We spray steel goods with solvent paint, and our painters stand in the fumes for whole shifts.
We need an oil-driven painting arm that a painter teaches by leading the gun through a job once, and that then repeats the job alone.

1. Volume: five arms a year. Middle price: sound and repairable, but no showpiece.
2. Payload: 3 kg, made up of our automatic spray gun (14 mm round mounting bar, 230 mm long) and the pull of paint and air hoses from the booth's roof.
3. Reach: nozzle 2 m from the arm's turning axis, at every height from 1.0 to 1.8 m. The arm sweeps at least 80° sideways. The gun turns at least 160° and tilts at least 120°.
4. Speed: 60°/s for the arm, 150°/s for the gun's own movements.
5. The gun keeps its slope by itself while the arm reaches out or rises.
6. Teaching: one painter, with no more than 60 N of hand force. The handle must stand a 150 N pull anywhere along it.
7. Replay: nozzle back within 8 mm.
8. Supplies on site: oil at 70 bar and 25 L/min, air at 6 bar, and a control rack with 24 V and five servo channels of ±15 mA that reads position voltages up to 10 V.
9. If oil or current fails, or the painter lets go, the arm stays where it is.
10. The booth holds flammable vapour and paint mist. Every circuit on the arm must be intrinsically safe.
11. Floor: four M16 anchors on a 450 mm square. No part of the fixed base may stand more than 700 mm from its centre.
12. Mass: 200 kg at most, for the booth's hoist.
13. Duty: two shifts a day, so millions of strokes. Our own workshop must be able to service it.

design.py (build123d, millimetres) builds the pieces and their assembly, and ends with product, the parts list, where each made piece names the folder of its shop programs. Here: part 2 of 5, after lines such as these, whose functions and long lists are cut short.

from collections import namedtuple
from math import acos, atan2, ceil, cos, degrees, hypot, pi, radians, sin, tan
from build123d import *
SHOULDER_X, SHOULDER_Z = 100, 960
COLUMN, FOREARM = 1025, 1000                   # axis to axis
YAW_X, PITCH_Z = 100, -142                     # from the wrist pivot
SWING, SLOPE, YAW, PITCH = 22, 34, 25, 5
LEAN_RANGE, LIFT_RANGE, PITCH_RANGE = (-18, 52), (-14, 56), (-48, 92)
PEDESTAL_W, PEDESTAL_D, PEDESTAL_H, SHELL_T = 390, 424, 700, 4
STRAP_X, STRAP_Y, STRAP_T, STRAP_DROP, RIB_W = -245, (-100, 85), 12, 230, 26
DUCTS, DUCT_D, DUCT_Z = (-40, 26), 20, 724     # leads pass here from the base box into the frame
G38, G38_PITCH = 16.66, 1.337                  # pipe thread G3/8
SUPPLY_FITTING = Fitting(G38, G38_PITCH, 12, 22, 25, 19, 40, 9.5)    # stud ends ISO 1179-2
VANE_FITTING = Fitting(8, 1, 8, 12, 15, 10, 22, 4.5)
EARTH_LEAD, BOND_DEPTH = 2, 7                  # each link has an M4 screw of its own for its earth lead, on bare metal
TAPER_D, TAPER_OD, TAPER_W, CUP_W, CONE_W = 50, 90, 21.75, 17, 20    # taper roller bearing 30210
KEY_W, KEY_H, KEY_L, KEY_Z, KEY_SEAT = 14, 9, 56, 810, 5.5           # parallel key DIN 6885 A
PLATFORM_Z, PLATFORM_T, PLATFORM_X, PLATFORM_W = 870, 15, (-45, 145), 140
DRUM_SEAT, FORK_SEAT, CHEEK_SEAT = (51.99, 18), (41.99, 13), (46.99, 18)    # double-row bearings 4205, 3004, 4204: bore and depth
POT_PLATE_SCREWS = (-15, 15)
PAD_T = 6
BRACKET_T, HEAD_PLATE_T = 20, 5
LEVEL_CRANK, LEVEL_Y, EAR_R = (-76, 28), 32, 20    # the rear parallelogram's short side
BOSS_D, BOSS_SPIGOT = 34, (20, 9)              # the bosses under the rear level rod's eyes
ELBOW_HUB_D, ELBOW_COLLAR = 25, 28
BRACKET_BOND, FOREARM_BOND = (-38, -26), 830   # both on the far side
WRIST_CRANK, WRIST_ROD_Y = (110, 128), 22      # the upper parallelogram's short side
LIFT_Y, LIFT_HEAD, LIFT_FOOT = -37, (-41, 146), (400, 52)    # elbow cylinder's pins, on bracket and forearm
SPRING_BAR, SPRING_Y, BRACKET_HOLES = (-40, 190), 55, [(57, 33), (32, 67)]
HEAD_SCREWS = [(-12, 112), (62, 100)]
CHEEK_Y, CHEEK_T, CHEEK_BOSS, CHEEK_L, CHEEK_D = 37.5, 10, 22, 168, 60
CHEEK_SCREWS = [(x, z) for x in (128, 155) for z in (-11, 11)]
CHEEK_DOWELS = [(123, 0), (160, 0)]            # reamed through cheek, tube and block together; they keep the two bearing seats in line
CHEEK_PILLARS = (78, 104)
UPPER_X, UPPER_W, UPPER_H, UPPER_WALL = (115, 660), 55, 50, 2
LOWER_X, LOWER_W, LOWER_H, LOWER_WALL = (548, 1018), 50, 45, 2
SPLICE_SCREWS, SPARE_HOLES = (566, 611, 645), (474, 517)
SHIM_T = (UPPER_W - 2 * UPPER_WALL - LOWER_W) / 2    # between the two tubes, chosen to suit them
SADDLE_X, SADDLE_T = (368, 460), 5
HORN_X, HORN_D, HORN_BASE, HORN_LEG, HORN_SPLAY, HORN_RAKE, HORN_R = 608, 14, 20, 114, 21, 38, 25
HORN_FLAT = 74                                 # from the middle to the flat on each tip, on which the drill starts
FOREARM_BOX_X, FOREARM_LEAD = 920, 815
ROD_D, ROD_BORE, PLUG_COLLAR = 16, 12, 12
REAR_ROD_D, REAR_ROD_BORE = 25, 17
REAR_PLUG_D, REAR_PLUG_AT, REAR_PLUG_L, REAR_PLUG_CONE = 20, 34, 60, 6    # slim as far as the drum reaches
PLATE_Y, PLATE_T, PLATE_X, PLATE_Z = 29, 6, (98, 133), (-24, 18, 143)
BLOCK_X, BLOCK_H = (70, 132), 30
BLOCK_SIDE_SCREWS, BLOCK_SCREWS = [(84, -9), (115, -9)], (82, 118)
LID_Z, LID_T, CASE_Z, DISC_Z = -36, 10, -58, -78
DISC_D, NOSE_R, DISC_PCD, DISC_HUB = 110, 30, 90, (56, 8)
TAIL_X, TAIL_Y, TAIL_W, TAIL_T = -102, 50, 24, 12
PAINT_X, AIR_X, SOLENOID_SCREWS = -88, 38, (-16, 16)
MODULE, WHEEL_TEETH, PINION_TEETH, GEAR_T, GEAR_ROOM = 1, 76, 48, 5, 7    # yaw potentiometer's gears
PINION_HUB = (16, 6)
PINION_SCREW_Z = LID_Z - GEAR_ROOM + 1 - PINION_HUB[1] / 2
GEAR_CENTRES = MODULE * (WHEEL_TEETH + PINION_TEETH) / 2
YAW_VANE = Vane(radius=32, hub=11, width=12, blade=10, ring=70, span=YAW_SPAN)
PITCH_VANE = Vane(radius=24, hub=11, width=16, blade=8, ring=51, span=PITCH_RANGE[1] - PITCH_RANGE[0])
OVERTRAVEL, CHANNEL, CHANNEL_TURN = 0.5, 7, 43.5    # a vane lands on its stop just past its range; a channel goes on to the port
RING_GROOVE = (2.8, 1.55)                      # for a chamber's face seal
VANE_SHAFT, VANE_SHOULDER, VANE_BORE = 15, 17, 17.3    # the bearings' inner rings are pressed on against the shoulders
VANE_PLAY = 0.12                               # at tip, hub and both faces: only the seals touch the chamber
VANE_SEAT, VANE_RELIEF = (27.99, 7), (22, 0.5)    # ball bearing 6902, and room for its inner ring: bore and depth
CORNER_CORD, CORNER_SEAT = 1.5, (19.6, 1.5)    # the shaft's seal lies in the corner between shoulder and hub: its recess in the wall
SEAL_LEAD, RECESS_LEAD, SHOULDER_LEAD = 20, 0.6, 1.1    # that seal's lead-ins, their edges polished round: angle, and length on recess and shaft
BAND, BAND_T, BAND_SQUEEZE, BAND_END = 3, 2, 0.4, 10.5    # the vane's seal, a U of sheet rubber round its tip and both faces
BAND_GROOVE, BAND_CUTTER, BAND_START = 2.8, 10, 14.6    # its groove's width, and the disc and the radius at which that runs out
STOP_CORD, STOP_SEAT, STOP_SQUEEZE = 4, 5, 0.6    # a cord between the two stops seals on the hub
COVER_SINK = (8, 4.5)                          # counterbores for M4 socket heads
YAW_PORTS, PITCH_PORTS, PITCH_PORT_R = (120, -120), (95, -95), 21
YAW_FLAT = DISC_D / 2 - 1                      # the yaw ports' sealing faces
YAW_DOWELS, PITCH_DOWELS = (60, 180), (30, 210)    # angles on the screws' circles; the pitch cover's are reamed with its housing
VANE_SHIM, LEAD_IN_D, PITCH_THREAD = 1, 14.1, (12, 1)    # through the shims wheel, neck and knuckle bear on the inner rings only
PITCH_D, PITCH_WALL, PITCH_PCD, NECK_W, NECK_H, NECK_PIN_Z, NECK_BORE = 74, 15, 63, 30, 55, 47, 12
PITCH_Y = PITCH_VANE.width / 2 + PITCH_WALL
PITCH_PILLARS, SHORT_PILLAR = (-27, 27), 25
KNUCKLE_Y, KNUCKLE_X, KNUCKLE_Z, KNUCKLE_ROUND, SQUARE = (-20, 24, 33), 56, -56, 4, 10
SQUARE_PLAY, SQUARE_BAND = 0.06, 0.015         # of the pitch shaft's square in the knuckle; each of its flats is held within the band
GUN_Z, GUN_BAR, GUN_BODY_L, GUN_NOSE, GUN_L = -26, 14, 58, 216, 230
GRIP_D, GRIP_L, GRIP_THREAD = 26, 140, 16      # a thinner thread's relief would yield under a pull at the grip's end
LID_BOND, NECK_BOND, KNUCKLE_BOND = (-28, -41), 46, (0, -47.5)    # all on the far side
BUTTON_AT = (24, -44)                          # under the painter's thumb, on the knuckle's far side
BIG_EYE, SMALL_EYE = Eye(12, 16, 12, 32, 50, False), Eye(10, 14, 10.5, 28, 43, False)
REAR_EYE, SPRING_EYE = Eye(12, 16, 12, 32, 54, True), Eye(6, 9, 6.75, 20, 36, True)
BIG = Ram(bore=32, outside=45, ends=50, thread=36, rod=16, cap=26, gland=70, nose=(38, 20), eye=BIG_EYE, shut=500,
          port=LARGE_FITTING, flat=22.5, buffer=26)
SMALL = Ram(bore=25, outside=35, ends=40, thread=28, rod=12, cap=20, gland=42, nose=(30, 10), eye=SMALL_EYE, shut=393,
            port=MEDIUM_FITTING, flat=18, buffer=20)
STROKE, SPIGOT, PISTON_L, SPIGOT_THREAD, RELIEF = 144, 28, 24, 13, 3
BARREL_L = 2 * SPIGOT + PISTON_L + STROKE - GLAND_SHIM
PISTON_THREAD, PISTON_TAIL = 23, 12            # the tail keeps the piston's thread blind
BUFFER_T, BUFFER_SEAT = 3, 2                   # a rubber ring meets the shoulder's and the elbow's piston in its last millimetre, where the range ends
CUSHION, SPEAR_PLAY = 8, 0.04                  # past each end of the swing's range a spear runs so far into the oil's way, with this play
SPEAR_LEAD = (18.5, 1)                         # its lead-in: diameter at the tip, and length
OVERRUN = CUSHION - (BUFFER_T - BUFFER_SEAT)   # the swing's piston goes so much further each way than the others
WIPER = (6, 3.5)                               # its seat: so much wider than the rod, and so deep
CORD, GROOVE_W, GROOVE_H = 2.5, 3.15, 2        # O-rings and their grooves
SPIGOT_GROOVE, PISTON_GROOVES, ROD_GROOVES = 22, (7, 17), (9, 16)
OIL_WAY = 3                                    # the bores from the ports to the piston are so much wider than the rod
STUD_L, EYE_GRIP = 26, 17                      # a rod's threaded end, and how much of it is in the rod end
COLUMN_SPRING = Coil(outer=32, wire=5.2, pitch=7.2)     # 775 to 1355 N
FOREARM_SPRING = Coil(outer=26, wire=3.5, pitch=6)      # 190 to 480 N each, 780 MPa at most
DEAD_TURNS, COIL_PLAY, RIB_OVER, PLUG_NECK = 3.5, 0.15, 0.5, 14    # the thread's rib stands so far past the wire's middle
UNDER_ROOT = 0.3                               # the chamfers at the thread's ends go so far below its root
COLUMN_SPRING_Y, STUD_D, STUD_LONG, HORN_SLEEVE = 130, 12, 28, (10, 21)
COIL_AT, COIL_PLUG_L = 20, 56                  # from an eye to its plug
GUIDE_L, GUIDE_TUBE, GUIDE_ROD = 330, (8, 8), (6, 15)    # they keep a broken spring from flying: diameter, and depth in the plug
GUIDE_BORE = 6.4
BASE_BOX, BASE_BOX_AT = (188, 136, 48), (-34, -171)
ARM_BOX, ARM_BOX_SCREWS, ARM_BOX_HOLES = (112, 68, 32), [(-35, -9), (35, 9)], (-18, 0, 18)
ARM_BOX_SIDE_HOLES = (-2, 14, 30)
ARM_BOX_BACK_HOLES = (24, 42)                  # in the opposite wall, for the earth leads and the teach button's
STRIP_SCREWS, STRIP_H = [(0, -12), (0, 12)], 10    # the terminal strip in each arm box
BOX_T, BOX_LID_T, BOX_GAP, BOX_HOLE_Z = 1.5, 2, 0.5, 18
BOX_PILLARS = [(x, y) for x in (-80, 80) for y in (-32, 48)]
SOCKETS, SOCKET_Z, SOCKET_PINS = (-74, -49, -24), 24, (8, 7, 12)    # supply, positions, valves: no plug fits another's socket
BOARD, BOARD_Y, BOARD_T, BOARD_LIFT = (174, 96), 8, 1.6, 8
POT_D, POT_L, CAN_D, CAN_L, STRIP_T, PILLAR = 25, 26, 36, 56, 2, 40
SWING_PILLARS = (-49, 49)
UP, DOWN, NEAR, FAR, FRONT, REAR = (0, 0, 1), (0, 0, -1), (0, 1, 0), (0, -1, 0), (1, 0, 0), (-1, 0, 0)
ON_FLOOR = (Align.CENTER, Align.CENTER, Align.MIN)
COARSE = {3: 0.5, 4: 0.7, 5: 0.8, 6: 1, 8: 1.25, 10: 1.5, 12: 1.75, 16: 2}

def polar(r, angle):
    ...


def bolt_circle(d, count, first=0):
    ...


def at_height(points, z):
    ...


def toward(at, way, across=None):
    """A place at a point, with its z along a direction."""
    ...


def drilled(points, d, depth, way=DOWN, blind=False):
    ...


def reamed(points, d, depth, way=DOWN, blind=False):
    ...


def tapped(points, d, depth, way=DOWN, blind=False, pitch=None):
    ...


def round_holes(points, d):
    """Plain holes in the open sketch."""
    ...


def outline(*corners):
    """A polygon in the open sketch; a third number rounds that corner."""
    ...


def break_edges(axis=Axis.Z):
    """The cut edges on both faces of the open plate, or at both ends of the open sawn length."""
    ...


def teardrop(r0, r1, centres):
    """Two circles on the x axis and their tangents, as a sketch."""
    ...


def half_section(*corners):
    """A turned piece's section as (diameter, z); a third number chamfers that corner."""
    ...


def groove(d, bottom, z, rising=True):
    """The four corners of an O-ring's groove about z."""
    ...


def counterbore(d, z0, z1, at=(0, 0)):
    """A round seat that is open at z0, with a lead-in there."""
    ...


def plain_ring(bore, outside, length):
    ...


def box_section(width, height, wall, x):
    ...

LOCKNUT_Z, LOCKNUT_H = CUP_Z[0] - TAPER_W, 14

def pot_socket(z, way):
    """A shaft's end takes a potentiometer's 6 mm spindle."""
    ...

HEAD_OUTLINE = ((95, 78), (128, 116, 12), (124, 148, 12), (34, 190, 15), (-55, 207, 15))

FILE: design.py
def make_elbow_bracket():
    """Kept upright by the rear level rod; it carries the elbow pin, the elbow cylinder and the forearm's springs."""
    x, z = LEVEL_CRANK
    with BuildPart() as bracket:
        with BuildSketch():
            outline((-55, z + 44, 15), (x - EAR_R, z + 12, 15), (x - EAR_R, z - 12, 15), (-5, -76, 20), (52, -54, 20), (80, -10, 20), *HEAD_OUTLINE)
        extrude(amount=BRACKET_T)
        reamed([(0, 0, BRACKET_T)], ELBOW_HUB_D, BRACKET_T)
        reamed([(*LEVEL_CRANK, BRACKET_T)], BOSS_SPIGOT[0], BRACKET_T)
        reamed([(*SPRING_BAR, BRACKET_T)], 12, BRACKET_T)
        tapped(at_height([WRIST_CRANK, LIFT_HEAD], BRACKET_T), 10, BRACKET_T)
        tapped(at_height(HEAD_SCREWS, BRACKET_T), 6, BRACKET_T)
        drilled(at_height(BRACKET_HOLES, BRACKET_T), 5, BRACKET_T)
        tapped([(*BRACKET_BOND, BRACKET_T)], 4, BOND_DEPTH, blind=True)
    return bracket.part


def make_head_plate():
    with BuildPart() as plate:
        with BuildSketch():
            outline(*HEAD_OUTLINE, (-55, 100))
            round_holes([WRIST_CRANK, LIFT_HEAD], 10.5)
            round_holes([SPRING_BAR], 13)
            round_holes(HEAD_SCREWS, 6.6)
        extrude(amount=HEAD_PLATE_T)
    return plate.part


def make_spring_bar():
    end = SPRING_Y - SPRING_EYE.ball / 2
    upper = [(12.04, BRACKET_T / 2), (11.8, BRACKET_T / 2 + 1), (11.8, end, 0.5), (0, end)]
    with BuildPart() as bar:
        revolve(half_section(*[(d, -z, *c) for d, z, *c in upper[::-1]], *upper), Axis.Z)
        for z, way in ((end, DOWN), (-end, UP)):
            tapped([(0, 0, z)], SPRING_EYE.bore, 13, way, blind=True)
    return bar.part


def eye_room(eye):
    """From a female rod end's middle, past its locknut, to the shoulder of its stud."""
    return eye.reach - EYE_GRIP + STUD_L


def level_tube(d, bore, centres, inset):
    with BuildPart() as tube:
        with BuildSketch(Plane.XY.offset(inset)):
            Circle(d / 2)
            Circle(bore / 2, mode=Mode.SUBTRACT)
        extrude(amount=centres - 2 * inset)
        drilled([(d / 2, 0, inset + 40)], 3, (d - bore) / 2 + 1, REAR)  # vent for the welds
    return tube.part


def make_rear_level_rod():
    return level_tube(REAR_ROD_D, REAR_ROD_BORE, COLUMN, REAR_PLUG_AT + REAR_PLUG_L)


def make_upper_level_rod():
    return level_tube(ROD_D, ROD_BORE, FOREARM, eye_room(SMALL_EYE) + PLUG_COLLAR)


def make_rear_rod_plug():
    """A male rod end is screwed into it, so no thread's relief carries the rod's load."""
    spigot, end = REAR_ROD_BORE - 0.3, REAR_PLUG_L
    with BuildPart() as plug:
        revolve(half_section((0, 0), (REAR_PLUG_D, 0, 0.5), (REAR_PLUG_D, end - REAR_PLUG_CONE), (REAR_ROD_D, end - 1), (REAR_ROD_D, end),
                             (spigot, end), (spigot, end + 15, 0.5), (0, end + 15)), Axis.Z)
        tapped([(0, 0, 0)], REAR_EYE.bore, 24, UP, blind=True)
    return plug.part


def stud(d, z, length, way=1):
    """The corners of a threaded end that stands on a shoulder at z, with its relief."""
    root = d - 1.6 * COARSE[d]
    return (root, z), (root, z + way * RELIEF), (d, z + way * RELIEF), (d, z + way * length, 1), (0, z + way * length)


def make_rod_plug():
    spigot = ROD_BORE - 0.3
    with BuildPart() as plug:
        revolve(half_section((0, -PLUG_COLLAR - 15), (spigot, -PLUG_COLLAR - 15, 0.5), (spigot, -PLUG_COLLAR),
                             (ROD_D, -PLUG_COLLAR), (ROD_D, 0, 0.5), *stud(10, 0, STUD_L)), Axis.Z)
    return plug.part


def make_hose_saddle():
    with BuildPart() as saddle:
        revolve(half_section((ROD_D + 0.5, -28), (28, -28, 2), (28, 28, 2), (ROD_D + 0.5, 28)), Axis.Z)
        tapped([(-14, 0, 15)], 5, 7, FRONT)
    return saddle.part


# ================================================================ forearm
def make_cheek():
    with BuildPart() as cheek:
        with BuildSketch():
            outline((0, -UPPER_H / 2), (CHEEK_L, -UPPER_H / 2, 5), (CHEEK_L, UPPER_H / 2, 5), (0, UPPER_H / 2))
            Circle(CHEEK_D / 2)
            fillet([v for v in vertices() if 0 < v.X < CHEEK_D / 2 and abs(v.Y) > 1], 12)
        extrude(amount=CHEEK_T)
        Cylinder(CHEEK_D / 2, CHEEK_BOSS, align=ON_FLOOR)
        Cylinder(20, CHEEK_BOSS, align=ON_FLOOR, mode=Mode.SUBTRACT)
        counterbore(CHEEK_SEAT[0], CHEEK_BOSS, CHEEK_BOSS - CHEEK_SEAT[1])
        drilled(at_height(CHEEK_SCREWS, CHEEK_T), 6.6, CHEEK_T)
        reamed(at_height(CHEEK_DOWELS, CHEEK_T), 6, CHEEK_T)
        tapped([(x, 0, CHEEK_T) for x in CHEEK_PILLARS], 4, CHEEK_T)
    return cheek.part


def make_upper_forearm():
    with BuildPart() as tube:
        extrude(box_section(UPPER_W, UPPER_H, UPPER_WALL, UPPER_X[0]), UPPER_X[1] - UPPER_X[0])
        break_edges(Axis.X)
        for y, way in ((UPPER_W / 2, FAR), (-UPPER_W / 2, NEAR)):
            drilled([(x, y, z) for x, z in CHEEK_SCREWS], 6.6, UPPER_WALL, way)
            reamed([(x, y, z) for x, z in CHEEK_DOWELS], 6, UPPER_WALL, way)
            drilled([(x, y, 0) for x in SPLICE_SCREWS + SPARE_HOLES], 5.5, UPPER_WALL, way)
    return tube.part


BLOCK_LENGTH = CHEEK_L - UPPER_X[0]


def make_forearm_block():
    """Milled to fill the upper tube's end; the cheeks' screws and dowels go into it."""
    width, height = UPPER_W - 2 * UPPER_WALL - 0.2, LOWER_H - 5
    with BuildPart() as block:
        with Locations((UPPER_X[0], 0, 0)):
            Box(BLOCK_LENGTH, width, height, align=(Align.MIN, Align.CENTER, Align.CENTER))
        for y, way in ((width / 2, FAR), (-width / 2, NEAR)):
            tapped([(x, y, z) for x, z in CHEEK_SCREWS], 6, 15, way, blind=True)
            reamed([(x, y, z) for x, z in CHEEK_DOWELS], 6, 13, way, blind=True)
        drilled([(UPPER_X[0], 0, 0)], 10, BLOCK_LENGTH, FRONT)
    return block.part


TIP_D, TIP_L, BUSH_D = 25, 2 * PLATE_Y - 4.4, 16


def make_lower_forearm():
    with BuildPart() as tube:
        extrude(box_section(LOWER_W, LOWER_H, LOWER_WALL, LOWER_X[0]), LOWER_X[1] - LOWER_X[0])
        for y, way in ((LOWER_W / 2, FAR), (-LOWER_W / 2, NEAR)):
            drilled([(x, y, 0) for x in SPLICE_SCREWS], 5.5, LOWER_WALL, way)
        drilled([(FOREARM, LOWER_W / 2, 0)], TIP_D, LOWER_W, FAR)
        drilled([(FOREARM_LEAD, 0, LOWER_H / 2)], 18, LOWER_WALL)
        tapped([(FOREARM_BOND, -LOWER_W / 2, 0)], 4, LOWER_WALL, NEAR)
    return tube.part


def make_splice_strip():
    """Welded into the lower tube's mouth, one on each side; the splice's screws go into it."""
    with BuildPart() as strip:
        with BuildSketch():
            outline((LOWER_X[0], -10), (UPPER_X[1], -10, 3), (UPPER_X[1], 10, 3), (LOWER_X[0], 10))
        extrude(amount=PAD_T)
        tapped([(x, 0, PAD_T) for x in SPLICE_SCREWS], 5, PAD_T)
    return strip.part


SHIM_LEGS, SHIM_R = (43, 38), 2


def make_splice_shim():
    """Two of them lie round the lower tube and fill the splice on all four sides."""
    y, z, t = LOWER_W / 2, LOWER_H / 2, SHIM_T
    y0, z0 = y + t - SHIM_LEGS[0], z + t - SHIM_LEGS[1]
    with BuildPart() as shim:
        with BuildSketch(Plane.YZ.offset(LOWER_X[0])):
            outline((y0, z), (y, z, SHIM_R), (y, z0), (y + t, z0), (y + t, z + t, SHIM_R + t), (y0, z + t))
        extrude(amount=UPPER_X[1] - LOWER_X[0])
        drilled([(x, y + t, 0) for x in SPLICE_SCREWS], 6, t, FAR)
    return shim.part


def make_tip_sleeve():
    with BuildPart() as sleeve:
        revolve(half_section((0, 0), (TIP_D - 0.05, 0, 0.5), (TIP_D - 0.05, TIP_L, 0.5), (0, TIP_L)), Axis.Z)
        reamed([(0, 0, TIP_L)], BUSH_D, TIP_L)
    return sleeve.part


def make_wrist_bush():
    with BuildPart() as bush:
        revolve(half_section((12, 0, 0.3), (22, 0, 0.3), (22, 2), (BUSH_D + 0.04, 2), (BUSH_D + 0.04, 16, 0.5), (12, 16)), Axis.Z)
    return bush.part


def make_wrist_pin():
    with BuildPart() as pin:
        revolve(half_section((0, -PLATE_Y), (11.92, -PLATE_Y, 0.5), (11.92, PLATE_Y, 0.5), (0, PLATE_Y)), Axis.Z)
        tapped([(0, 0, PLATE_Y)], 8, 13, blind=True)
        tapped([(0, 0, -PLATE_Y)], 8, 13, UP, blind=True)
    return pin.part


def make_lug_saddle():
    with BuildPart() as saddle:
        with BuildSketch():
            RectangleRounded(SADDLE_X[1] - SADDLE_X[0], UPPER_W, 4)
        extrude(amount=SADDLE_T)
    return saddle.part


def make_horn_saddle():
    with BuildPart() as saddle:
        with BuildSketch():
            RectangleRounded(50, UPPER_W, 4)
        extrude(amount=SADDLE_T)
    return saddle.part


def make_forearm_lug():
    (x, z), base = LIFT_FOOT, UPPER_H / 2 + SADDLE_T
    with BuildPart() as lug:
        with BuildSketch():
            outline((x - 24, base), (x + 50, base), (x + 14, z + 16, 14), (x - 16, z + 16, 12))
        extrude(amount=STRAP_T)
        tapped([(x, z, STRAP_T)], 10, STRAP_T)
    return lug.part


HORN_TIP = Vector(HORN_BASE / 2 + HORN_R * cos(radians(HORN_SPLAY)),
                  HORN_R * (1 + sin(radians(-HORN_SPLAY)))) + Vector(polar(HORN_LEG, 90 - HORN_SPLAY))
HORN_EYE = HORN_TIP - Vector(polar(10, 90 - HORN_SPLAY))


def make_horns():
    """One rod, bent to a U: a forearm spring is bolted to a sleeve in each tip."""
    with BuildPart() as horns:
        with BuildLine():
            Line((0, 0), (HORN_BASE / 2, 0))
            arc = JernArc((HORN_BASE / 2, 0), (1, 0), HORN_R, 90 - HORN_SPLAY)
            Line(arc @ 1, HORN_TIP)
        with BuildSketch(Plane.YZ):
            Circle(HORN_D / 2)
        sweep()
        mirror(about=Plane.YZ)
        for side, way in ((1, REAR), (-1, FRONT)):
            split(bisect_by=Plane(origin=(side * HORN_FLAT, 0, 0), z_dir=way))
            drilled([(side * HORN_FLAT, HORN_EYE.Y, 0)], HORN_SLEEVE[0] + 0.2, HORN_D, way)
    return horns.part


def make_horn_sleeve():
    return plain_ring(6.2, *HORN_SLEEVE)


def make_horn_rib():
    """Two of them straddle the horns' foot and take the springs' moment into the saddle."""
    with BuildPart() as rib:
        with BuildSketch():
            outline((-24, 0), (24, 0), (24, 4), (8, 22, 8), (-8, 22, 8), (-24, 4))
            SlotCenterToCenter(HORN_D, HORN_D + 0.6, rotation=90, mode=Mode.SUBTRACT)
        extrude(amount=PAD_T)
    return rib.part


def coil_bore(coil):
    return coil.outer - 2 * coil.wire


def coil_loop(coil):
    return coil.outer - coil.wire


def coil_crest(coil):
    return coil_loop(coil) + 2 * RIB_OVER


def coil_length(centres):
    """As it leaves the coiler, with a loop at each end; the loops are then ground off."""
    return round(centres - 2 * COIL_AT, 1)


def coil_turns(coil, centres):
    return (coil_length(centres) - 2 * coil_loop(coil)) / coil.pitch


def coil_thread(coil):
    """Where the plug's thread starts and ends."""
    return round(coil_loop(coil) - coil.wire / 2), round(coil_loop(coil) + DEAD_TURNS * coil.pitch)


def coil_run_out(coil):
    return (coil_crest(coil) - coil_bore(coil)) / 2 + UNDER_ROOT


def square_turn(coil, d0, d1, width):
    """One turn of a square thread between two diameters; it starts on +x, about z = 0."""
    with BuildPart(mode=Mode.PRIVATE) as turn:
        with BuildLine():
            Helix(coil.pitch, coil.pitch, coil_loop(coil) / 2)
        with BuildSketch(Plane.XZ):
            with Locations(((d0 + d1) / 4, 0)):
                Rectangle((d1 - d0) / 2, width)
        sweep(is_frenet=True)
    return turn.part


def spring_tube(coil, centres):
    length, wide = coil_length(centres), coil_crest(coil) + 2 * COIL_PLAY
    gap = square_turn(coil, coil_bore(coil) - 1, wide, coil.pitch - coil.wire)
    with BuildPart() as spring:
        with BuildSketch():
            Circle(coil.outer / 2)
            Circle(coil_bore(coil) / 2, mode=Mode.SUBTRACT)
        extrude(amount=length)
        for mouth in (Pos(), Pos(0, 0, length) * Rot(0, 0, 360 * coil_turns(coil, centres)) * Rot(180, 0, 0)):
            with Locations(mouth):
                Cylinder(wide / 2 + COIL_PLAY, coil_thread(coil)[0], align=ON_FLOOR, mode=Mode.SUBTRACT)
            for k in range(-2, ceil(DEAD_TURNS)):
                add(mouth * Pos(0, 0, coil_loop(coil) + (k + 0.5) * coil.pitch) * gap, mode=Mode.SUBTRACT)
    return spring.part


def make_column_spring():
    return spring_tube(COLUMN_SPRING, spring_length[0])


def make_forearm_spring():
    return spring_tube(FOREARM_SPRING, spring_length[1])


def plug_blank(coil):
    """Both ends of the thread are chamfered to below its root, so that the rib runs out at its full width."""
    d, (start, end), run_out = coil_crest(coil), coil_thread(coil), coil_run_out(coil)
    with BuildPart(mode=Mode.PRIVATE) as blank:
        revolve(half_section((0, 0), (PLUG_NECK, 0, 0.5), (PLUG_NECK, start), (d, start, run_out), (d, end, run_out), (PLUG_NECK, end),
                             (PLUG_NECK, COIL_PLUG_L, 0.5), (0, COIL_PLUG_L)), Axis.Z)
    return blank.part


def coil_plug(coil):
    """The wire lies in its square thread, whose root is the coil's bore. It takes a rod end at z = 0, and the guide's tube or rod in its nose."""
    seat = square_turn(coil, coil_bore(coil), coil.outer, coil.wire + 2 * COIL_PLAY)
    with BuildPart() as plug:
        add(plug_blank(coil))
        for k in range(-1, ceil(DEAD_TURNS) + 1):
            add(Pos(0, 0, coil_loop(coil) + k * coil.pitch) * seat, mode=Mode.SUBTRACT)
        tapped([(0, 0, 0)], SPRING_EYE.bore, 19, UP, blind=True)
        for size, depth in (GUIDE_TUBE, GUIDE_ROD):
            drilled([(0, 0, COIL_PLUG_L)], size + 0.1, depth, blind=True)
    return plug.part


def make_column_plug():
    return coil_plug(COLUMN_SPRING)


def make_forearm_plug():
    return coil_plug(FOREARM_SPRING)


def make_guide_tube():
    with BuildPart() as tube:
        with BuildSketch():
            Circle(GUIDE_TUBE[0] / 2)
            Circle(GUIDE_BORE / 2, mode=Mode.SUBTRACT)
        extrude(amount=GUIDE_L)
    return tube.part


def make_guide_rod():
    with BuildPart() as rod:
        Cylinder(GUIDE_ROD[0] / 2, GUIDE_L, align=ON_FLOOR)
    return rod.part


# ================================================================ cylinders: z runs from the rear eye toward the rod
def barrel(ram):
    def mouth(z, way):
        relief = z + way * SPIGOT_THREAD
        return [(ram.thread, z, 0.5), (ram.thread, relief), (ram.thread + 0.4, relief), (ram.thread + 0.4, relief + way * RELIEF),
                (ram.bore + 1.2, relief + way * RELIEF), (ram.bore, relief + way * (RELIEF + 2))]

    with BuildPart() as tube:
        revolve(half_section((ram.outside, 0, 0.5), (ram.outside, BARREL_L, 0.5), *mouth(BARREL_L, -1), *mouth(0, 1)[::-1]), Axis.Z)
    return tube.part


def spigot(ram):
    """The corners of the end that screws into the barrel, from the oil's way and the buffer's seat round to the shoulder at z = 0."""
    land, root, seat = ram.bore - 0.1, ram.thread - 2.4, BUFFER_SEAT - SPIGOT
    return [(ram.rod + OIL_WAY, way_end(ram)), (ram.rod + OIL_WAY, seat), (ram.buffer, seat), (ram.buffer, -SPIGOT, 0.3), (land, -SPIGOT, 0.5),
            *groove(land, ram.bore - 2 * GROOVE_H, -SPIGOT_GROOVE), (land, -SPIGOT_THREAD), (ram.thread, -SPIGOT_THREAD, 1),
            (ram.thread, -RELIEF), (root, -RELIEF), (root, 0), (ram.ends, 0, 0.5)]


def port_z(ram):
    return ram.port.body / 2 + 1.5


def way_end(ram):
    """The oil's way runs on just past the port."""
    return ceil(port_z(ram) + ram.port.thread / 2 + 0.5)


def oil_port(ram, length):
    """G1/4 to ISO 1179-1, or M10 x 1 to ISO 9974-1: a flat wider than the fitting's collar, tapped through into the oil's way."""
    with Locations((ram.flat, 0, 0)):
        Box(5, ram.ends, length, align=(Align.MIN, Align.CENTER, Align.MIN), mode=Mode.SUBTRACT)
    tapped([(ram.flat, 0, port_z(ram))], ram.port.thread, ram.flat - ram.port.thread / 2, REAR, pitch=ram.port.pitch)


def cap(ram):
    with BuildPart() as plug:
        revolve(half_section(*spigot(ram), (ram.ends, ram.cap, 1), *stud(ram.eye.bore, ram.cap, STUD_L), (0, way_end(ram))), Axis.Z)
        oil_port(ram, ram.cap)
    return plug.part


def gland(ram):
    nose, step, seat, floor = ram.nose[0], ram.gland - ram.nose[1], ram.rod + WIPER[0], ram.gland - WIPER[1]
    seals = [c for z in ROD_GROOVES for c in groove(ram.rod, ram.rod + 2 * GROOVE_H, ram.gland - z, rising=False)]
    with BuildPart() as guide:
        revolve(half_section(*spigot(ram), (ram.ends, step, 2), (nose, step), (nose, ram.gland, 2), (seat, ram.gland, 0.3), (seat, floor),
                             (ram.rod, floor, 0.5), *seals, (ram.rod, way_end(ram))), Axis.Z)
        oil_port(ram, step)
    return guide.part


def buffer(ram):
    """Glued into the spigot of cap and gland."""
    with BuildPart() as ring:
        with BuildSketch():
            Circle(ram.buffer / 2 - 0.05)
            Circle((ram.rod + OIL_WAY) / 2, mode=Mode.SUBTRACT)
        extrude(amount=BUFFER_T)
    return ring.part


def piston(ram):
    """Screwed onto its rod with thread-locking compound. Its tail is as thin as the rod, so the oil passes both freely."""
    d = ram.bore - 0.1
    seals = [c for z in PISTON_GROOVES for c in groove(d, ram.bore - 2 * GROOVE_H, z)]
    with BuildPart() as head:
        revolve(half_section((0, -PISTON_TAIL), (ram.rod, -PISTON_TAIL, 1), (ram.rod, 0), (d, 0, 0.5), *seals,
                             (d, PISTON_L, 0.5), (0, PISTON_L)), Axis.Z)
        tapped([(0, 0, PISTON_L)], ram.eye.bore, PISTON_THREAD, blind=True)
    return head.part


def rod_length(ram):
    """Shoulder to shoulder."""
    return ram.shut - 2 * eye_room(ram.eye) - (ram.cap + SPIGOT + PISTON_L)


def piston_rod(ram):
    d, length = ram.rod - 0.08, rod_length(ram)
    with BuildPart() as rod:
        revolve(half_section(*stud(ram.eye.bore, 0, PISTON_THREAD - 3, -1)[::-1], (d, 0), (d, length, 0.5), *stud(ram.eye.bore, length, STUD_L)), Axis.Z)
    return rod.part


def make_barrel():
    return barrel(BIG)


def make_cap():
    return cap(BIG)


def make_gland():
    return gland(BIG)


def make_buffer():
    return buffer(BIG)


def make_piston():
    return piston(BIG)


def make_swing_piston():  # each spear is turned to suit its bore in cap or gland
    """Short, with a cushion spear on each side: the oil that a spear traps leaves through its play, and brakes the arm."""
    d, spear, low, high = BIG.bore - 0.1, BIG.rod + OIL_WAY - SPEAR_PLAY, OVERRUN, PISTON_L - OVERRUN
    (tip, lead), reach = SPEAR_LEAD, BUFFER_SEAT + CUSHION
    bottom, top = low - reach - lead, high + reach + lead
    with BuildPart() as head:
        revolve(half_section(
            (0, -PISTON_TAIL), (BIG.rod, -PISTON_TAIL, 1), (BIG.rod, bottom), (tip, bottom), (spear, bottom + lead), (spear, low),
            (d, low, 0.5), *groove(d, BIG.bore - 2 * GROOVE_H, PISTON_L / 2), (d, high, 0.5),
            (spear, high), (spear, top - lead), (tip, top), (BIG.rod, top, 0.3), (BIG.rod, PISTON_L), (0, PISTON_L)), Axis.Z)
        tapped([(0, 0, top)], BIG.eye.bore, top - PISTON_L + PISTON_THREAD, blind=True)
    return head.part


def make_piston_rod():
    return piston_rod(BIG)


def make_elbow_barrel():
    return barrel(SMALL)


def make_elbow_cap():
    return cap(SMALL)


def make_elbow_gland():
    return gland(SMALL)


def make_elbow_buffer():
    return buffer(SMALL)


def make_elbow_piston():
    return piston(SMALL)


def make_elbow_piston_rod():
    return piston_rod(SMALL)


# ================================================================ wrist
def make_wrist_plate():
    (x0, x1), (z0, z1, z2) = PLATE_X, PLATE_Z
    with BuildPart() as plate:
        with BuildSketch():
            outline((-16, -16, 12), (30, z0, 20), (x1, z0, 3), (x1, z2, 3), (x0 - 4, z2, 8), (x0, z1, 8), (-16, z1, 15))
        extrude(amount=PLATE_T)
        drilled(at_height([(0, 0), *BLOCK_SIDE_SCREWS], PLATE_T), 8.2, PLATE_T)
        drilled([(*WRIST_CRANK, PLATE_T)], 10.2, PLATE_T)
        drilled(at_height([(117, 96), (109, 14)], PLATE_T), 5, PLATE_T)
    return plate.part


def make_wrist_post():
    length = PLATE_Y + WRIST_ROD_Y - SMALL_EYE.ball / 2
    with BuildPart() as post:
        revolve(half_section((10.2, 0), (28, 0, 0.5), (28, length - 5), (15, length - 2), (15, length), (10.2, length)), Axis.Z)
    return post.part


def make_wrist_block():
    with BuildPart() as block:
        with Locations((sum(BLOCK_X) / 2, 0, 0)):
            Box(BLOCK_X[1] - BLOCK_X[0], 2 * PLATE_Y, BLOCK_H, align=ON_FLOOR)
        drilled([(x, 0, BLOCK_H) for x in BLOCK_SCREWS], 8.5, BLOCK_H)
        for y, way in ((PLATE_Y, FAR), (-PLATE_Y, NEAR)):
            tapped([(x, y, z - LID_Z - LID_T) for x, z in BLOCK_SIDE_SCREWS], 8, 15, way, blind=True)
    return block.part


DISC_SCREWS, DISC_DOWELS = bolt_circle(DISC_PCD, 6, 30), [polar(DISC_PCD / 2, a) for a in YAW_DOWELS]


def make_gear_lid():
    with BuildPart() as lid:
        extrude(teardrop(DISC_D / 2, NOSE_R, GEAR_CENTRES), LID_T)
        tapped(at_height(DISC_SCREWS, LID_T), 6, LID_T)
        reamed(at_height(DISC_DOWELS, 0), 5, LID_T, UP)
        drilled([(0, 0, LID_T)], 22, LID_T)  # room for the wheel's screw
        tapped([(x - YAW_X, 0, LID_T) for x in BLOCK_SCREWS], 8, LID_T)
        tapped([(GEAR_CENTRES, 0, LID_T)], 10, LID_T, pitch=0.75)
        tapped([(*LID_BOND, LID_T)], 4, LID_T)
    return lid.part


def shaft_wall(z, way, wall):
    """The bore in a vane actuator's wall, from its outer face at z. The seal's recess opens to the chamber, so the oil can't push on the bearing."""
    counterbore(VANE_SEAT[0], z, z + way * VANE_SEAT[1])
    with Locations(toward((0, 0, z), (0, 0, way))):
        Cylinder(VANE_RELIEF[0] / 2, VANE_SEAT[1] + VANE_RELIEF[1], align=ON_FLOOR, mode=Mode.SUBTRACT)
        Cylinder(VANE_BORE / 2, wall, align=ON_FLOOR, mode=Mode.SUBTRACT)
        with Locations((0, 0, wall - CORNER_SEAT[1])):
            Cylinder(CORNER_SEAT[0] / 2, CORNER_SEAT[1], align=ON_FLOOR, mode=Mode.SUBTRACT)
        with Locations((0, 0, wall - RECESS_LEAD)):
            Cone(CORNER_SEAT[0] / 2, CORNER_SEAT[0] / 2 + RECESS_LEAD * tan(radians(SEAL_LEAD)), RECESS_LEAD, align=ON_FLOOR, mode=Mode.SUBTRACT)


def vane_section(vane, play):
    with BuildSketch(mode=Mode.PRIVATE) as section:
        Rectangle(vane.radius + 1, vane.blade, align=(Align.MIN, Align.CENTER))
        Circle(vane.radius - play, mode=Mode.INTERSECT)
        Circle(vane.hub - play)
        fillet([v for v in vertices() if 0 < v.X < vane.hub and abs(v.Y) > 1], 5.2)
    return section.sketch


def stop_seat(vane):
    """From the axis to the middle of the stop seal's seat."""
    return vane.hub - VANE_PLAY + STOP_CORD - STOP_SQUEEZE - STOP_SEAT / 2


def chamber(vane, z, middle):
    """The sector that the vane sweeps, about the direction middle, with the ring groove round it. Each stop has the shape of the vane's root."""
    stop = vane.span / 2 + OVERTRAVEL

    def wedge(start):
        return [(0, 0), *[polar(4 * vane.radius, a) for a in (start, 180, -start)]]

    with BuildSketch(mode=Mode.PRIVATE) as stops:
        Polygon(*wedge(stop), align=None)
        Circle(vane.radius - CHANNEL, mode=Mode.INTERSECT)
        Polygon(*wedge(stop + CHANNEL_TURN), align=None)
        for end in (stop, -stop):
            add(vane_section(vane, 0), rotation=end, mode=Mode.SUBTRACT)
    with BuildSketch(Plane.XY.offset(z).rotated((0, 0, middle))) as sector:
        Circle(vane.radius)
        add(stops.sketch, mode=Mode.SUBTRACT)
        ends = [v for v in vertices() if abs(abs(degrees(atan2(v.Y, v.X))) - stop - CHANNEL_TURN) < 0.1]
        fillet([v for v in ends if hypot(v.X, v.Y) > vane.hub + 1], 3.2)
        with Locations((-stop_seat(vane), 0)):
            Circle(STOP_SEAT / 2)
    extrude(sector.sketch, -vane.width, mode=Mode.SUBTRACT)
    with BuildSketch(Plane.XY.offset(z)) as ring:
        Circle(vane.ring / 2 + RING_GROOVE[0])
        Circle(vane.ring / 2, mode=Mode.SUBTRACT)
    extrude(ring.sketch, -RING_GROOVE[1], mode=Mode.SUBTRACT)

def make_gear_case():
    """Roof of the yaw chamber and room for the potentiometer's gears; its tail carries the gun's air valve."""
    height, y0, y1 = LID_Z - CASE_Z, TAIL_Y - TAIL_W / 2, TAIL_Y + TAIL_W / 2
    end = TAIL_X - YAW_X
    with BuildPart() as case:
        with BuildSketch():
            outline((end, y0, 8), (0, y0), (0, DISC_D / 2), (-40, y1, 40), (end, y1, 8))
            add(teardrop(DISC_D / 2, NOSE_R, GEAR_CENTRES))
            fillet([v for v in vertices() if abs(v.Y - y0) < 0.01 and -60 < v.X < 0], 7)
        extrude(amount=TAIL_T)
        extrude(teardrop(DISC_D / 2, NOSE_R, GEAR_CENTRES), height)
        with BuildSketch(Plane.XY.offset(height)):
            Circle(MODULE * WHEEL_TEETH / 2 + 2)
            with Locations((GEAR_CENTRES, 0)):
                Circle(MODULE * PINION_TEETH / 2 + 2)
        extrude(amount=-GEAR_ROOM, mode=Mode.SUBTRACT)
        with Locations((GEAR_CENTRES, 0, height - GEAR_ROOM - PINION_HUB[1])):
            Cylinder(PINION_HUB[0] / 2 + 2, PINION_HUB[1], align=ON_FLOOR, mode=Mode.SUBTRACT)
        shaft_wall(height - GEAR_ROOM, -1, height - GEAR_ROOM)
        drilled(at_height(DISC_SCREWS, height), 6.6, height)
        reamed(at_height(DISC_DOWELS, height), 5, height)
        drilled([(x - YAW_X, TAIL_Y, TAIL_T) for x in SOLENOID_SCREWS], 4.5, TAIL_T)
        tapped([(x - YAW_X, TAIL_Y, TAIL_T) for x in (PAINT_X, AIR_X)], 8, TAIL_T, pitch=1)
        key_way = [(GEAR_CENTRES + NOSE_R, 0, PINION_SCREW_Z - CASE_Z)]    # a key reaches the pinion's set screw through it
        tapped(key_way, 5, 8, REAR, blind=True)
        drilled(key_way, 3, NOSE_R - PINION_HUB[0] / 2, REAR)
    return case.part


YAW_PORT_Z = CASE_Z - DISC_Z - 9


def make_yaw_housing():
    height, (hub, drop) = CASE_Z - DISC_Z, DISC_HUB
    with BuildPart() as housing:
        revolve(half_section((0, -drop), (hub, -drop, 1), (hub, 0), (DISC_D, 0, 3), (DISC_D, height), (0, height)), Axis.Z)
        shaft_wall(-drop, 1, height + drop - YAW_VANE.width)
        chamber(YAW_VANE, height, 0)
        drilled(at_height(DISC_SCREWS, height), 6.6, height)
        reamed(at_height(DISC_DOWELS, height), 5, 8, blind=True)
        for angle in YAW_PORTS:
            with Locations(Rot(0, 0, angle) * Pos(YAW_FLAT, 0, 0)):
                Box(2, DISC_D, height, align=(Align.MIN, Align.CENTER, Align.MIN), mode=Mode.SUBTRACT)
            mouth, way = [(*polar(YAW_FLAT, angle), YAW_PORT_Z)], (*polar(-1, angle), 0)
            tapped(mouth, VANE_FITTING.thread, VANE_FITTING.stud + 1, way, blind=True, pitch=VANE_FITTING.pitch)
            drilled(mouth, 4, YAW_FLAT - YAW_VANE.radius + 3, way)
    return housing.part


def band_path(vane):
    """The corners of the way that the disc cutter takes round a vane, as (radius, z)."""
    x, z = (side - BAND + BAND_SQUEEZE + BAND_CUTTER / 2 for side in (vane.radius, vane.width / 2))
    return [(BAND_START, z), (x, z), (x, -z), (BAND_START, -z)]


def band_groove(vane):
    corners = [Vector(c) for c in band_path(vane)]
    with BuildSketch(mode=Mode.PRIVATE) as swept:
        for a, b in zip(corners, corners[1:]):
            SlotCenterPoint((a + b) / 2, b, BAND_CUTTER)
    return swept.sketch


def blade(vane):
    """Hub and vane in one piece, grooved for the vane's seal."""
    with BuildSketch(Plane.XY.offset(VANE_PLAY - vane.width / 2)) as section:
        add(vane_section(vane, VANE_PLAY))
    extrude(section.sketch, vane.width - 2 * VANE_PLAY)
    with BuildSketch(Plane.XZ) as swept:
        add(band_groove(vane))
    extrude(swept.sketch, BAND_GROOVE / 2, both=True, mode=Mode.SUBTRACT)


def vane_seal(vane):
    """As cut, a little larger than the chamber. Its legs end at the shaft's two seals."""
    with BuildPart() as seal:
        with BuildSketch():
            add(band_groove(vane))
            with Locations((BAND_END, 0)):
                Rectangle(vane.radius + BAND_SQUEEZE - BAND_END, vane.width + 2 * BAND_SQUEEZE, align=(Align.MIN, Align.CENTER), mode=Mode.INTERSECT)
        extrude(amount=BAND_T)
    return seal.part


def make_yaw_vane_seal():
    return vane_seal(YAW_VANE)


def make_pitch_vane_seal():
    return vane_seal(PITCH_VANE)


def shoulders(low, high):
    """The corners of a vane shaft between its two bearings. A seal slides on over the cone at each end."""
    journal, nose = VANE_SHAFT + 0.01, VANE_SHOULDER - 2 * SHOULDER_LEAD * tan(radians(SEAL_LEAD))
    return (journal, low), (nose, low), (VANE_SHOULDER, low + SHOULDER_LEAD), (VANE_SHOULDER, high - SHOULDER_LEAD), (nose, high), (journal, high)


YAW_VANE_Z = CASE_Z - YAW_VANE.width / 2
WHEEL_Z = LID_Z - GEAR_ROOM + VANE_SHIM
YAW_SHAFT_Z = [z - YAW_VANE_Z for z in (PITCH_Z + NECK_H - 16, PITCH_Z + NECK_H, WHEEL_Z, WHEEL_Z + GEAR_T - 0.5)]

YAW_SHOULDERS = [z - YAW_VANE_Z for z in (DISC_Z - DISC_HUB[1] + VANE_SEAT[1], LID_Z - GEAR_ROOM - VANE_SEAT[1])]


def make_yaw_shaft():
    """Wheel and neck keep the inner rings against its shoulders, which centre the vane."""
    (z0, z1, z2, z3), d = YAW_SHAFT_Z, VANE_SHAFT + 0.01
    with BuildPart() as shaft:
        revolve(half_section((0, z0), (NECK_BORE - 0.02, z0, 0.5), (NECK_BORE - 0.02, z1), (d, z1, 0.5), *shoulders(*YAW_SHOULDERS),
                             (d, z2, 0.5), (12.04, z2), (12.04, z3, 0.5), (0, z3)), Axis.Z)
        blade(YAW_VANE)
        tapped([(0, 0, z3)], 5, 10, blind=True)
        reamed([(NECK_BORE / 2, 0, PITCH_Z + NECK_PIN_Z - YAW_VANE_Z)], 5, NECK_BORE, REAR)
    return shaft.part


BACKLASH = 0.1


def spur_gear(teeth):
    """The sketch of a wheel with involute flanks."""
    pitch_r = MODULE * teeth / 2
    base_r, root_r, tip_r = pitch_r * cos(radians(20)), pitch_r - 1.25 * MODULE, pitch_r + MODULE

    def half_tooth(r):
        pressure = acos(min(base_r / r, 1))
        return degrees((pi * MODULE / 2 - BACKLASH) / (2 * pitch_r) + tan(radians(20)) - radians(20) - tan(pressure) + pressure)

    with BuildSketch() as gear:
        with BuildLine():
            for k in range(teeth):
                left, right = ([polar(r, 360 * k / teeth + side * half_tooth(r)) for r in (root_r, pitch_r, tip_r)] for side in (-1, 1))
                ThreePointArc(*left)
                Line(left[2], right[2])
                ThreePointArc(*right[::-1])
                Line(right[0], polar(root_r, 360 * (k + 1) / teeth - half_tooth(root_r)))
        make_face()
    return gear.sketch


def make_yaw_wheel():
    with BuildPart() as wheel:
        extrude(spur_gear(WHEEL_TEETH), GEAR_T, UP)
        reamed([(0, 0, GEAR_T)], 12, GEAR_T)
    return wheel.part


def make_pot_pinion():
    hub, drop = PINION_HUB
    with BuildPart() as pinion:
        extrude(spur_gear(PINION_TEETH), GEAR_T, UP)
        with Locations((0, 0, -drop)):
            Cylinder(hub / 2, drop, align=ON_FLOOR)
        reamed([(0, 0, GEAR_T)], 6, GEAR_T + drop)
        tapped([(hub / 2, 0, -drop / 2)], 3, hub / 2 - 2, REAR)
    return pinion.part


PITCH_SCREWS, COVER_DOWELS = bolt_circle(PITCH_PCD, 6), [polar(PITCH_PCD / 2, a) for a in PITCH_DOWELS]
PITCH_HOUSING_T = PITCH_WALL + PITCH_VANE.width


def make_pitch_housing():
    """Its neck is pinned to the yaw shaft. The far face lies on z = 0, and the neck points to -y."""
    with BuildPart() as housing:
        with BuildSketch():
            Circle(PITCH_D / 2)
            Rectangle(NECK_W, NECK_H, align=(Align.CENTER, Align.MAX))
            fillet([v for v in vertices() if 1 - NECK_H < v.Y < -1], 5.5)
        extrude(amount=PITCH_HOUSING_T)
        shaft_wall(0, 1, PITCH_WALL)
        chamber(PITCH_VANE, PITCH_HOUSING_T, 90)
        tapped(at_height(PITCH_SCREWS, PITCH_HOUSING_T), 4, 11, blind=True)
        reamed(at_height(COVER_DOWELS, PITCH_HOUSING_T), 4, 9, blind=True)
        ports = [(*polar(PITCH_PORT_R, 90 + a), 0) for a in PITCH_PORTS]
        tapped(ports, VANE_FITTING.thread, VANE_FITTING.stud + 1, UP, blind=True, pitch=VANE_FITTING.pitch)
        drilled(ports, 4, PITCH_WALL + 4, UP, blind=True)
        tapped([(0, y, 0) for y in (*PITCH_PILLARS, -NECK_BOND)], 4, 8, UP, blind=True)
        reamed([(0, -NECK_H, PITCH_Y)], NECK_BORE, 16.5, NEAR, blind=True)
        reamed([(NECK_W / 2, -NECK_PIN_Z, PITCH_Y)], 5, NECK_W, REAR)
    return housing.part


def make_pitch_cover():
    with BuildPart() as cover:
        revolve(half_section((0, 0), (PITCH_D, 0), (PITCH_D, PITCH_WALL, 0.5), (0, PITCH_WALL)), Axis.Z)
        shaft_wall(PITCH_WALL, -1, PITCH_WALL)
        drilled(at_height(PITCH_SCREWS, PITCH_WALL), 4.5, PITCH_WALL)
        reamed(at_height(COVER_DOWELS, PITCH_WALL), 4, PITCH_WALL)
        with Locations(*at_height(PITCH_SCREWS, PITCH_WALL - COVER_SINK[1])):
            Cylinder(COVER_SINK[0] / 2, COVER_SINK[1], align=ON_FLOOR, mode=Mode.SUBTRACT)
    return cover.part


VANE_TURN = sum(PITCH_RANGE) / 2 + PITCH       # the vane hangs straight down in the middle of its range
PITCH_SHAFT_Z = (7 - PITCH_Y - SHORT_PILLAR, KNUCKLE_Y[1], KNUCKLE_Y[2] - 0.5)
PITCH_RELIEF = (-PITCH_Y - 1.5, 0.5 - PITCH_Y)
PITCH_SHOULDERS = (VANE_SEAT[1] - PITCH_Y, PITCH_Y - VANE_SEAT[1])


def make_pitch_shaft():
    """The knuckle and a nut keep the inner rings against its shoulders, which centre the vane."""
    (z0, z1, z2), d, (thread, pitch), (r0, r1) = PITCH_SHAFT_Z, VANE_SHAFT + 0.01, PITCH_THREAD, PITCH_RELIEF
    with BuildPart() as shaft:
        revolve(half_section((0, z0), (thread, z0, 0.7), (thread, r0), (thread - 1.6 * pitch, r0), (thread - 1.6 * pitch, r1),
                             (LEAD_IN_D, r1), (d, r1 + 1.2), *shoulders(*PITCH_SHOULDERS), (d, z1 - 1.7), (LEAD_IN_D, z1), (0, z1)), Axis.Z)
        blade(PITCH_VANE)
        with BuildSketch(Plane.XY.offset(z1)):
            Rectangle(SQUARE - SQUARE_PLAY, SQUARE - SQUARE_PLAY, rotation=VANE_TURN)
        extrude(amount=z2 - z1)
        tapped([(0, 0, z2)], 5, 11, blind=True)
        pot_socket(z0, UP)
        tapped([(thread / 2, 0, z0 + 4.5)], 4, 4, REAR)
    return shaft.part


GUN_SET_SCREW_X = KNUCKLE_X - 9


def make_knuckle():
    """A cheek on the pitch shaft's square, and a bridge round the housing that takes the gun and the grip. Its outer face lies on z = 0."""
    far, inner, outer = KNUCKLE_Y
    clear = PITCH_D / 2 + 2
    with BuildPart() as knuckle:
        with BuildSketch() as cheek:
            outline((KNUCKLE_X, 0, 6), (26, 36, 30), (-32, 36, 30), (-42, -14, 30), (-23, KNUCKLE_Z, 6), (32, KNUCKLE_Z, 25), (KNUCKLE_X, -42, 6))
        extrude(amount=outer - inner)
        with BuildSketch():
            add(cheek.sketch_local)
            Polygon((0, -4), (2 * KNUCKLE_X, -4), (2 * KNUCKLE_X, 2 * KNUCKLE_Z), (-44, 2 * KNUCKLE_Z), align=None, mode=Mode.INTERSECT)
            Circle(clear, mode=Mode.SUBTRACT)
        extrude(amount=outer - far)
        fillet(faces().sort_by(Axis.Z)[0].outer_wire().edges(), KNUCKLE_ROUND)
        Box(SQUARE, SQUARE, outer - inner, align=ON_FLOOR, mode=Mode.SUBTRACT)
        reamed([(KNUCKLE_X, GUN_Z, outer)], GUN_BAR, KNUCKLE_X - 19, REAR)
        tapped([(0, KNUCKLE_Z, outer)], GRIP_THREAD, -KNUCKLE_Z - clear + 2, NEAR)
        tapped([(GUN_SET_SCREW_X, GUN_Z, outer - far)], 6, -far - GUN_BAR / 2 + 1)
        tapped([(*BUTTON_AT, outer - far)], 8, 9, blind=True, pitch=1)
        tapped([(*KNUCKLE_BOND, outer - far)], 4, BOND_DEPTH, blind=True)
    return knuckle.part


def make_grip():
    """The painter leads the arm by it."""
    with BuildPart() as grip:
        revolve(half_section((0, -GRIP_L), (GRIP_D, -GRIP_L, 2), (GRIP_D, 0, 0.5), *stud(GRIP_THREAD, 0, 15)), Axis.Z)
        drilled([(0, 0, -GRIP_L)], 16, GRIP_L - 30, UP, blind=True)
    return grip.part


# ================================================================ boxes, board and potentiometer brackets
def pan(length, width, height):
    """Four walls folded up from one sheet; the long walls reach past the short ones."""
    t, corner = BOX_T, 2 * BOX_T
    for plane, across, along, wall in ((Plane.YZ, width, length, length), (Plane.XZ, length, width, width - 2 * (t + BOX_GAP))):
        x = across / 2
        with BuildSketch(plane) as channel:
            outline((-x, height), (-x, 0, corner), (x, 0, corner), (x, height), (x - t, height), (x - t, t, t), (t - x, t, t), (t - x, height))
        extrude(channel.sketch, along / 2 - corner - 1, both=True)
        with BuildSketch(plane) as walls:
            with Locations((x - t / 2, corner + 1), (t / 2 - x, corner + 1)):
                Rectangle(t, height - corner - 1, align=(Align.CENTER, Align.MIN))
        extrude(walls.sketch, wall / 2, both=True)


def make_base_box():
    length, width, height = BASE_BOX
    with BuildPart() as box:
        pan(length, width, height)
        drilled(at_height(BOX_PILLARS, BOX_T), 4.5, BOX_T)
        drilled([(x, -width / 2, SOCKET_Z) for x in SOCKETS], 16.2, BOX_T, NEAR)
        drilled([(x - BASE_BOX_AT[0], width / 2, DUCT_Z - PEDESTAL_H) for x in DUCTS], DUCT_D + 4, BOX_T, FAR)
    return box.part


def make_arm_box():
    length, width, height = ARM_BOX
    with BuildPart() as box:
        pan(length, width, height)
        drilled(at_height(ARM_BOX_SCREWS, BOX_T), 4.5, BOX_T)
        drilled(at_height(STRIP_SCREWS, BOX_T), 3.6, BOX_T)
        for x, way in ((length / 2, REAR), (-length / 2, FRONT)):
            drilled([(x, y, BOX_HOLE_Z) for y in ARM_BOX_HOLES], 11, BOX_T, way)
        drilled([(x, width / 2, BOX_HOLE_Z) for x in ARM_BOX_SIDE_HOLES], 11, BOX_T, FAR)
        drilled([(x, -width / 2, BOX_HOLE_Z) for x in ARM_BOX_BACK_HOLES], 11, BOX_T, NEAR)
    return box.part


def make_box_pad():
    """Welded to the thin wall under an arm box, to give its screws a full thread."""
    with BuildPart() as pad:
        with BuildSketch():
            RectangleRounded(90, 36, 4)
        extrude(amount=PAD_T)
        tapped(at_height(ARM_BOX_SCREWS, PAD_T), 4, PAD_T)
        tapped(at_height(STRIP_SCREWS, PAD_T), 3, PAD_T)
    return pad.part


def box_lid(size, screws):
    with BuildPart() as lid:
        with BuildSketch():
            RectangleRounded(size[0], size[1], 2)
            round_holes(screws, 4.5)
        extrude(amount=BOX_LID_T)
    return lid.part


def make_base_box_lid():
    return box_lid(BASE_BOX, BOX_PILLARS)


def make_arm_box_lid():
    return box_lid(ARM_BOX, ARM_BOX_SCREWS)


def make_board():
    with BuildPart() as board:
        with BuildSketch():
            with Locations((0, BOARD_Y)):
                Rectangle(*BOARD)
            round_holes(BOX_PILLARS, 4.3)
        extrude(amount=BOARD_T)
    return board.part


def pot_bracket(screws, screw_hole, width):
    """A strip with the potentiometer's hole at its origin."""
    xs = [0] + [x for x, y in screws]
    x0, x1 = min(min(xs) - 7, -11), max(max(xs) + 7, 11)
    with BuildPart() as strip:
        with BuildSketch():
            with Locations(((x0 + x1) / 2, 0)):
                RectangleRounded(x1 - x0, width, 5)
            round_holes([(0, 0)], 10.2)
            round_holes(screws, screw_hole)
        extrude(amount=STRIP_T)
    return strip.part


POT_PLATE_DROP = SHOULDER_Z - PLATFORM_Z - PLATFORM_T / 2


def make_swing_pot_bracket():
    return pot_bracket([(x, 0) for x in SWING_PILLARS], 4.5, 22)


def make_shoulder_pot_bracket():
    return pot_bracket([(POT_PLATE_DROP, x) for x in POT_PLATE_SCREWS], 5.5, 46)


def make_elbow_pot_bracket():
    return pot_bracket([(x, 0) for x in CHEEK_PILLARS], 4.5, 22)


def make_pitch_pot_bracket():
    return pot_bracket([(x, 0) for x in PITCH_PILLARS], 4.5, 20)


# ================================================================ bought parts, to their catalogue sizes
SOCKET_HEADS = {4: (7, 3), 5: (8.5, 4), 6: (10, 5), 8: (13, 6), 10: (16, 8), 12: (18, 10)}    # head, key
ACROSS_FLATS = {6: 10, 10: 16, 12: 18, 16: 24, 20: 30}


def hexagon(across, z0, z1, mode=Mode.ADD):
    with BuildSketch(Plane.XY.offset(z0)) as section:
        RegularPolygon(across / 2, 6, major_radius=False)
    extrude(section.sketch, z1 - z0, mode=mode)


def turned(*corners):
    with BuildPart() as part:
        revolve(half_section(*corners), Axis.Z)
    return part.part


def socket_screw(d, length):
    head, key = SOCKET_HEADS[d]
    with BuildPart() as screw:
        revolve(half_section((0, -length), (d, -length, 0.5), (d, 0), (head, 0), (head, d, 0.4), (0, d)), Axis.Z)
        hexagon(key, 0.45 * d, d, Mode.SUBTRACT)
    return screw.part


def button_screw(d, length):
    with BuildPart() as screw:
        revolve(half_section((0, -length), (d, -length, 0.5), (d, 0), (1.9 * d, 0), (1.9 * d, 0.1 * d),
                             (1.5 * d, 0.35 * d), (0.8 * d, 0.55 * d), (0, 0.55 * d)), Axis.Z)
        hexagon(0.6 * d, 0.2 * d, 0.55 * d, Mode.SUBTRACT)
    return screw.part


def hex_bolt(d, length):
    with BuildPart() as bolt:
        revolve(half_section((0, -length), (d, -length, 0.6), (d, 0), (0, 0)), Axis.Z)
        hexagon(ACROSS_FLATS[d], 0, 0.63 * d)
    return bolt.part


def set_screw(d, length):
    with BuildPart() as screw:
        revolve(half_section((0, -length), (d, -length, 0.5), (d, 0), (0, 0)), Axis.Z)
        hexagon(d / 2, -d / 2, 0, Mode.SUBTRACT)
    return screw.part


def nut(d, height, across=None):
    with BuildPart() as part:
        hexagon(across or ACROSS_FLATS[d], 0, height)
        Cylinder(d / 2, height, align=ON_FLOOR, mode=Mode.SUBTRACT)
    return part.part


def washer(bore, outside, t):
    return turned((bore, 0), (outside, 0), (outside, t), (bore, t))


def o_ring(bore, cord):
    with BuildPart() as ring:
        Torus((bore + cord) / 2, cord / 2)
    return ring.part


def bearing_rings(bore, outside, width):
    """Inner ring, and outer ring with its sunk seals."""
    race, land = (bore + share * (outside - bore) for share in (0.32, 0.72))
    return washer(bore, race, width), turned((race + 0.4, 0.3), (land, 0.3), (land, 0), (outside, 0, 0.3), (outside, width, 0.3),
                                             (land, width), (land, width - 0.3), (race + 0.4, width - 0.3))


def dowel(d, length):
    return turned((0, 0), (d, 0, d / 10), (d, length, d / 10), (0, length))


def wiper(rod):
    outside, width = rod + WIPER[0], WIPER[1]
    return turned((rod + 1.5, 0), (outside, 0, 0.3), (outside, width), (rod + 2.5, width), (rod + 0.6, width + 1.5), (rod - 0.08, width + 1.5))


def r_clip():
    """Its straight leg lies along x, through a 10 mm pin."""
    with BuildPart() as clip:
        with BuildLine():
            FilletPolyline((22, 0), (-26, 0), (-26, 11), (-17, 11), (-9, 3), (-3, 6.25), (3, 6.25), (9, 3), (18, 8), radius=3)
        with BuildSketch(Plane.YZ.offset(22)):
            Circle(1.25)
        sweep()
    return clip.part


def taper_rings():
    """Cone and cup; the cup's back lies on z = 0."""
    low = TAPER_W - CONE_W
    return (turned((TAPER_D, low), (74, low), (82, CUP_W), (70, TAPER_W), (TAPER_D, TAPER_W, 0.5)),
            turned((73.5, 0), (TAPER_OD, 0, 0.5), (TAPER_OD, CUP_W), (82.4, CUP_W)))


def locknut():
    with BuildPart() as part:
        revolve(half_section((TAPER_D, 0), (61, 0), (70, 3), (70, LOCKNUT_H), (TAPER_D, LOCKNUT_H)), Axis.Z)
        with PolarLocations(35, 4):
            Box(5, 6, LOCKNUT_H, align=ON_FLOOR, mode=Mode.SUBTRACT)
    return part.part


def parallel_key():
    with BuildPart() as key:
        with BuildSketch():
            SlotOverall(KEY_L, KEY_W)
        extrude(amount=KEY_H)
    return key.part


def rod_end(eye):
    """Housing and ball: the shank points along z, the pin along y."""
    r = hypot(eye.ball / 2, eye.bore / 2 + 1.6)
    with BuildPart() as housing:
        Cylinder(eye.head / 2, eye.width, rotation=(90, 0, 0))
        root = (0, eye.head / 2 - 3), (eye.width - 1, eye.head / 2 - 3), (eye.width - 1, eye.head / 2)
        if eye.male:
            revolve(half_section(*root, (eye.bore, eye.head / 2 + 2), (eye.bore, eye.reach, 0.6), (0, eye.reach)), Axis.Z)
        else:
            revolve(half_section(*root, (eye.bore + 5, eye.reach - 15), (eye.bore + 5, eye.reach), (0, eye.reach)), Axis.Z)
            hexagon(eye.bore + 7, eye.reach - 6, eye.reach)
            with Locations((0, 0, eye.reach - EYE_GRIP - 4)):
                Cylinder(eye.bore / 2, EYE_GRIP + 4, align=ON_FLOOR, mode=Mode.SUBTRACT)
        Sphere(r + 0.03, rotation=(90, 0, 0), mode=Mode.SUBTRACT)
    with BuildPart() as ball:
        Sphere(r, rotation=(90, 0, 0))
        Box(eye.head, eye.ball, eye.head, mode=Mode.INTERSECT)
        Cylinder(eye.bore / 2, eye.head, rotation=(90, 0, 0), mode=Mode.SUBTRACT)
    return housing.part, ball.part


def elbow_fitting(f):
    """A swivel elbow with a swaged hose tail, which points along x."""
    with BuildPart() as part:
        revolve(half_section((0, -f.stud), (f.thread, -f.stud, 0.5), (f.thread, 0), (f.body, 0), (f.body, f.height - 3, 1), (0, f.height - 3)),
                Axis.Z)
        hexagon(f.body - 3, f.height - 3, f.height)
        with Locations(toward((0, 0, (f.height - 3) / 2), FRONT)):
            Cylinder(f.ferrule / 2, f.reach, align=ON_FLOOR)
            Cylinder(f.bore / 2 - 0.2, f.reach, align=ON_FLOOR, mode=Mode.SUBTRACT)
        with Locations((0, 0, -f.stud)):
            Cylinder(f.bore / 2, f.stud + f.height - 5, align=ON_FLOOR, mode=Mode.SUBTRACT)
    return part.part


def port_plug():
    stud, collar = SUPPLY_FITTING.stud, SUPPLY_FITTING.body
    with BuildPart() as plug:
        revolve(half_section((0, -stud), (G38, -stud, 0.5), (G38, 0), (collar, 0), (collar, 5, 0.5), (0, 5)), Axis.Z)
        hexagon(8, -2, 5, Mode.SUBTRACT)
    return plug.part


def accumulator():
    """A welded shell with its gas valve's cap; the oil's port points to -z."""
    stud = SUPPLY_FITTING.stud
    with BuildPart() as shell:
        with BuildSketch(Plane.XZ):
            outline((0, 16), (46.5, 16, 34), (46.5, 102, 34), (0, 102))
        revolve(axis=Axis.Z)
        revolve(half_section((0, -stud), (G38, -stud, 0.5), (G38, 0), (24, 0), (24, 100), (28, 100), (28, 116, 2), (0, 116)), Axis.Z)
        hexagon(27, 2, 13)
        with Locations((0, 0, -stud)):
            Cylinder(5, 2 * stud, align=ON_FLOOR, mode=Mode.SUBTRACT)
    return shell.part
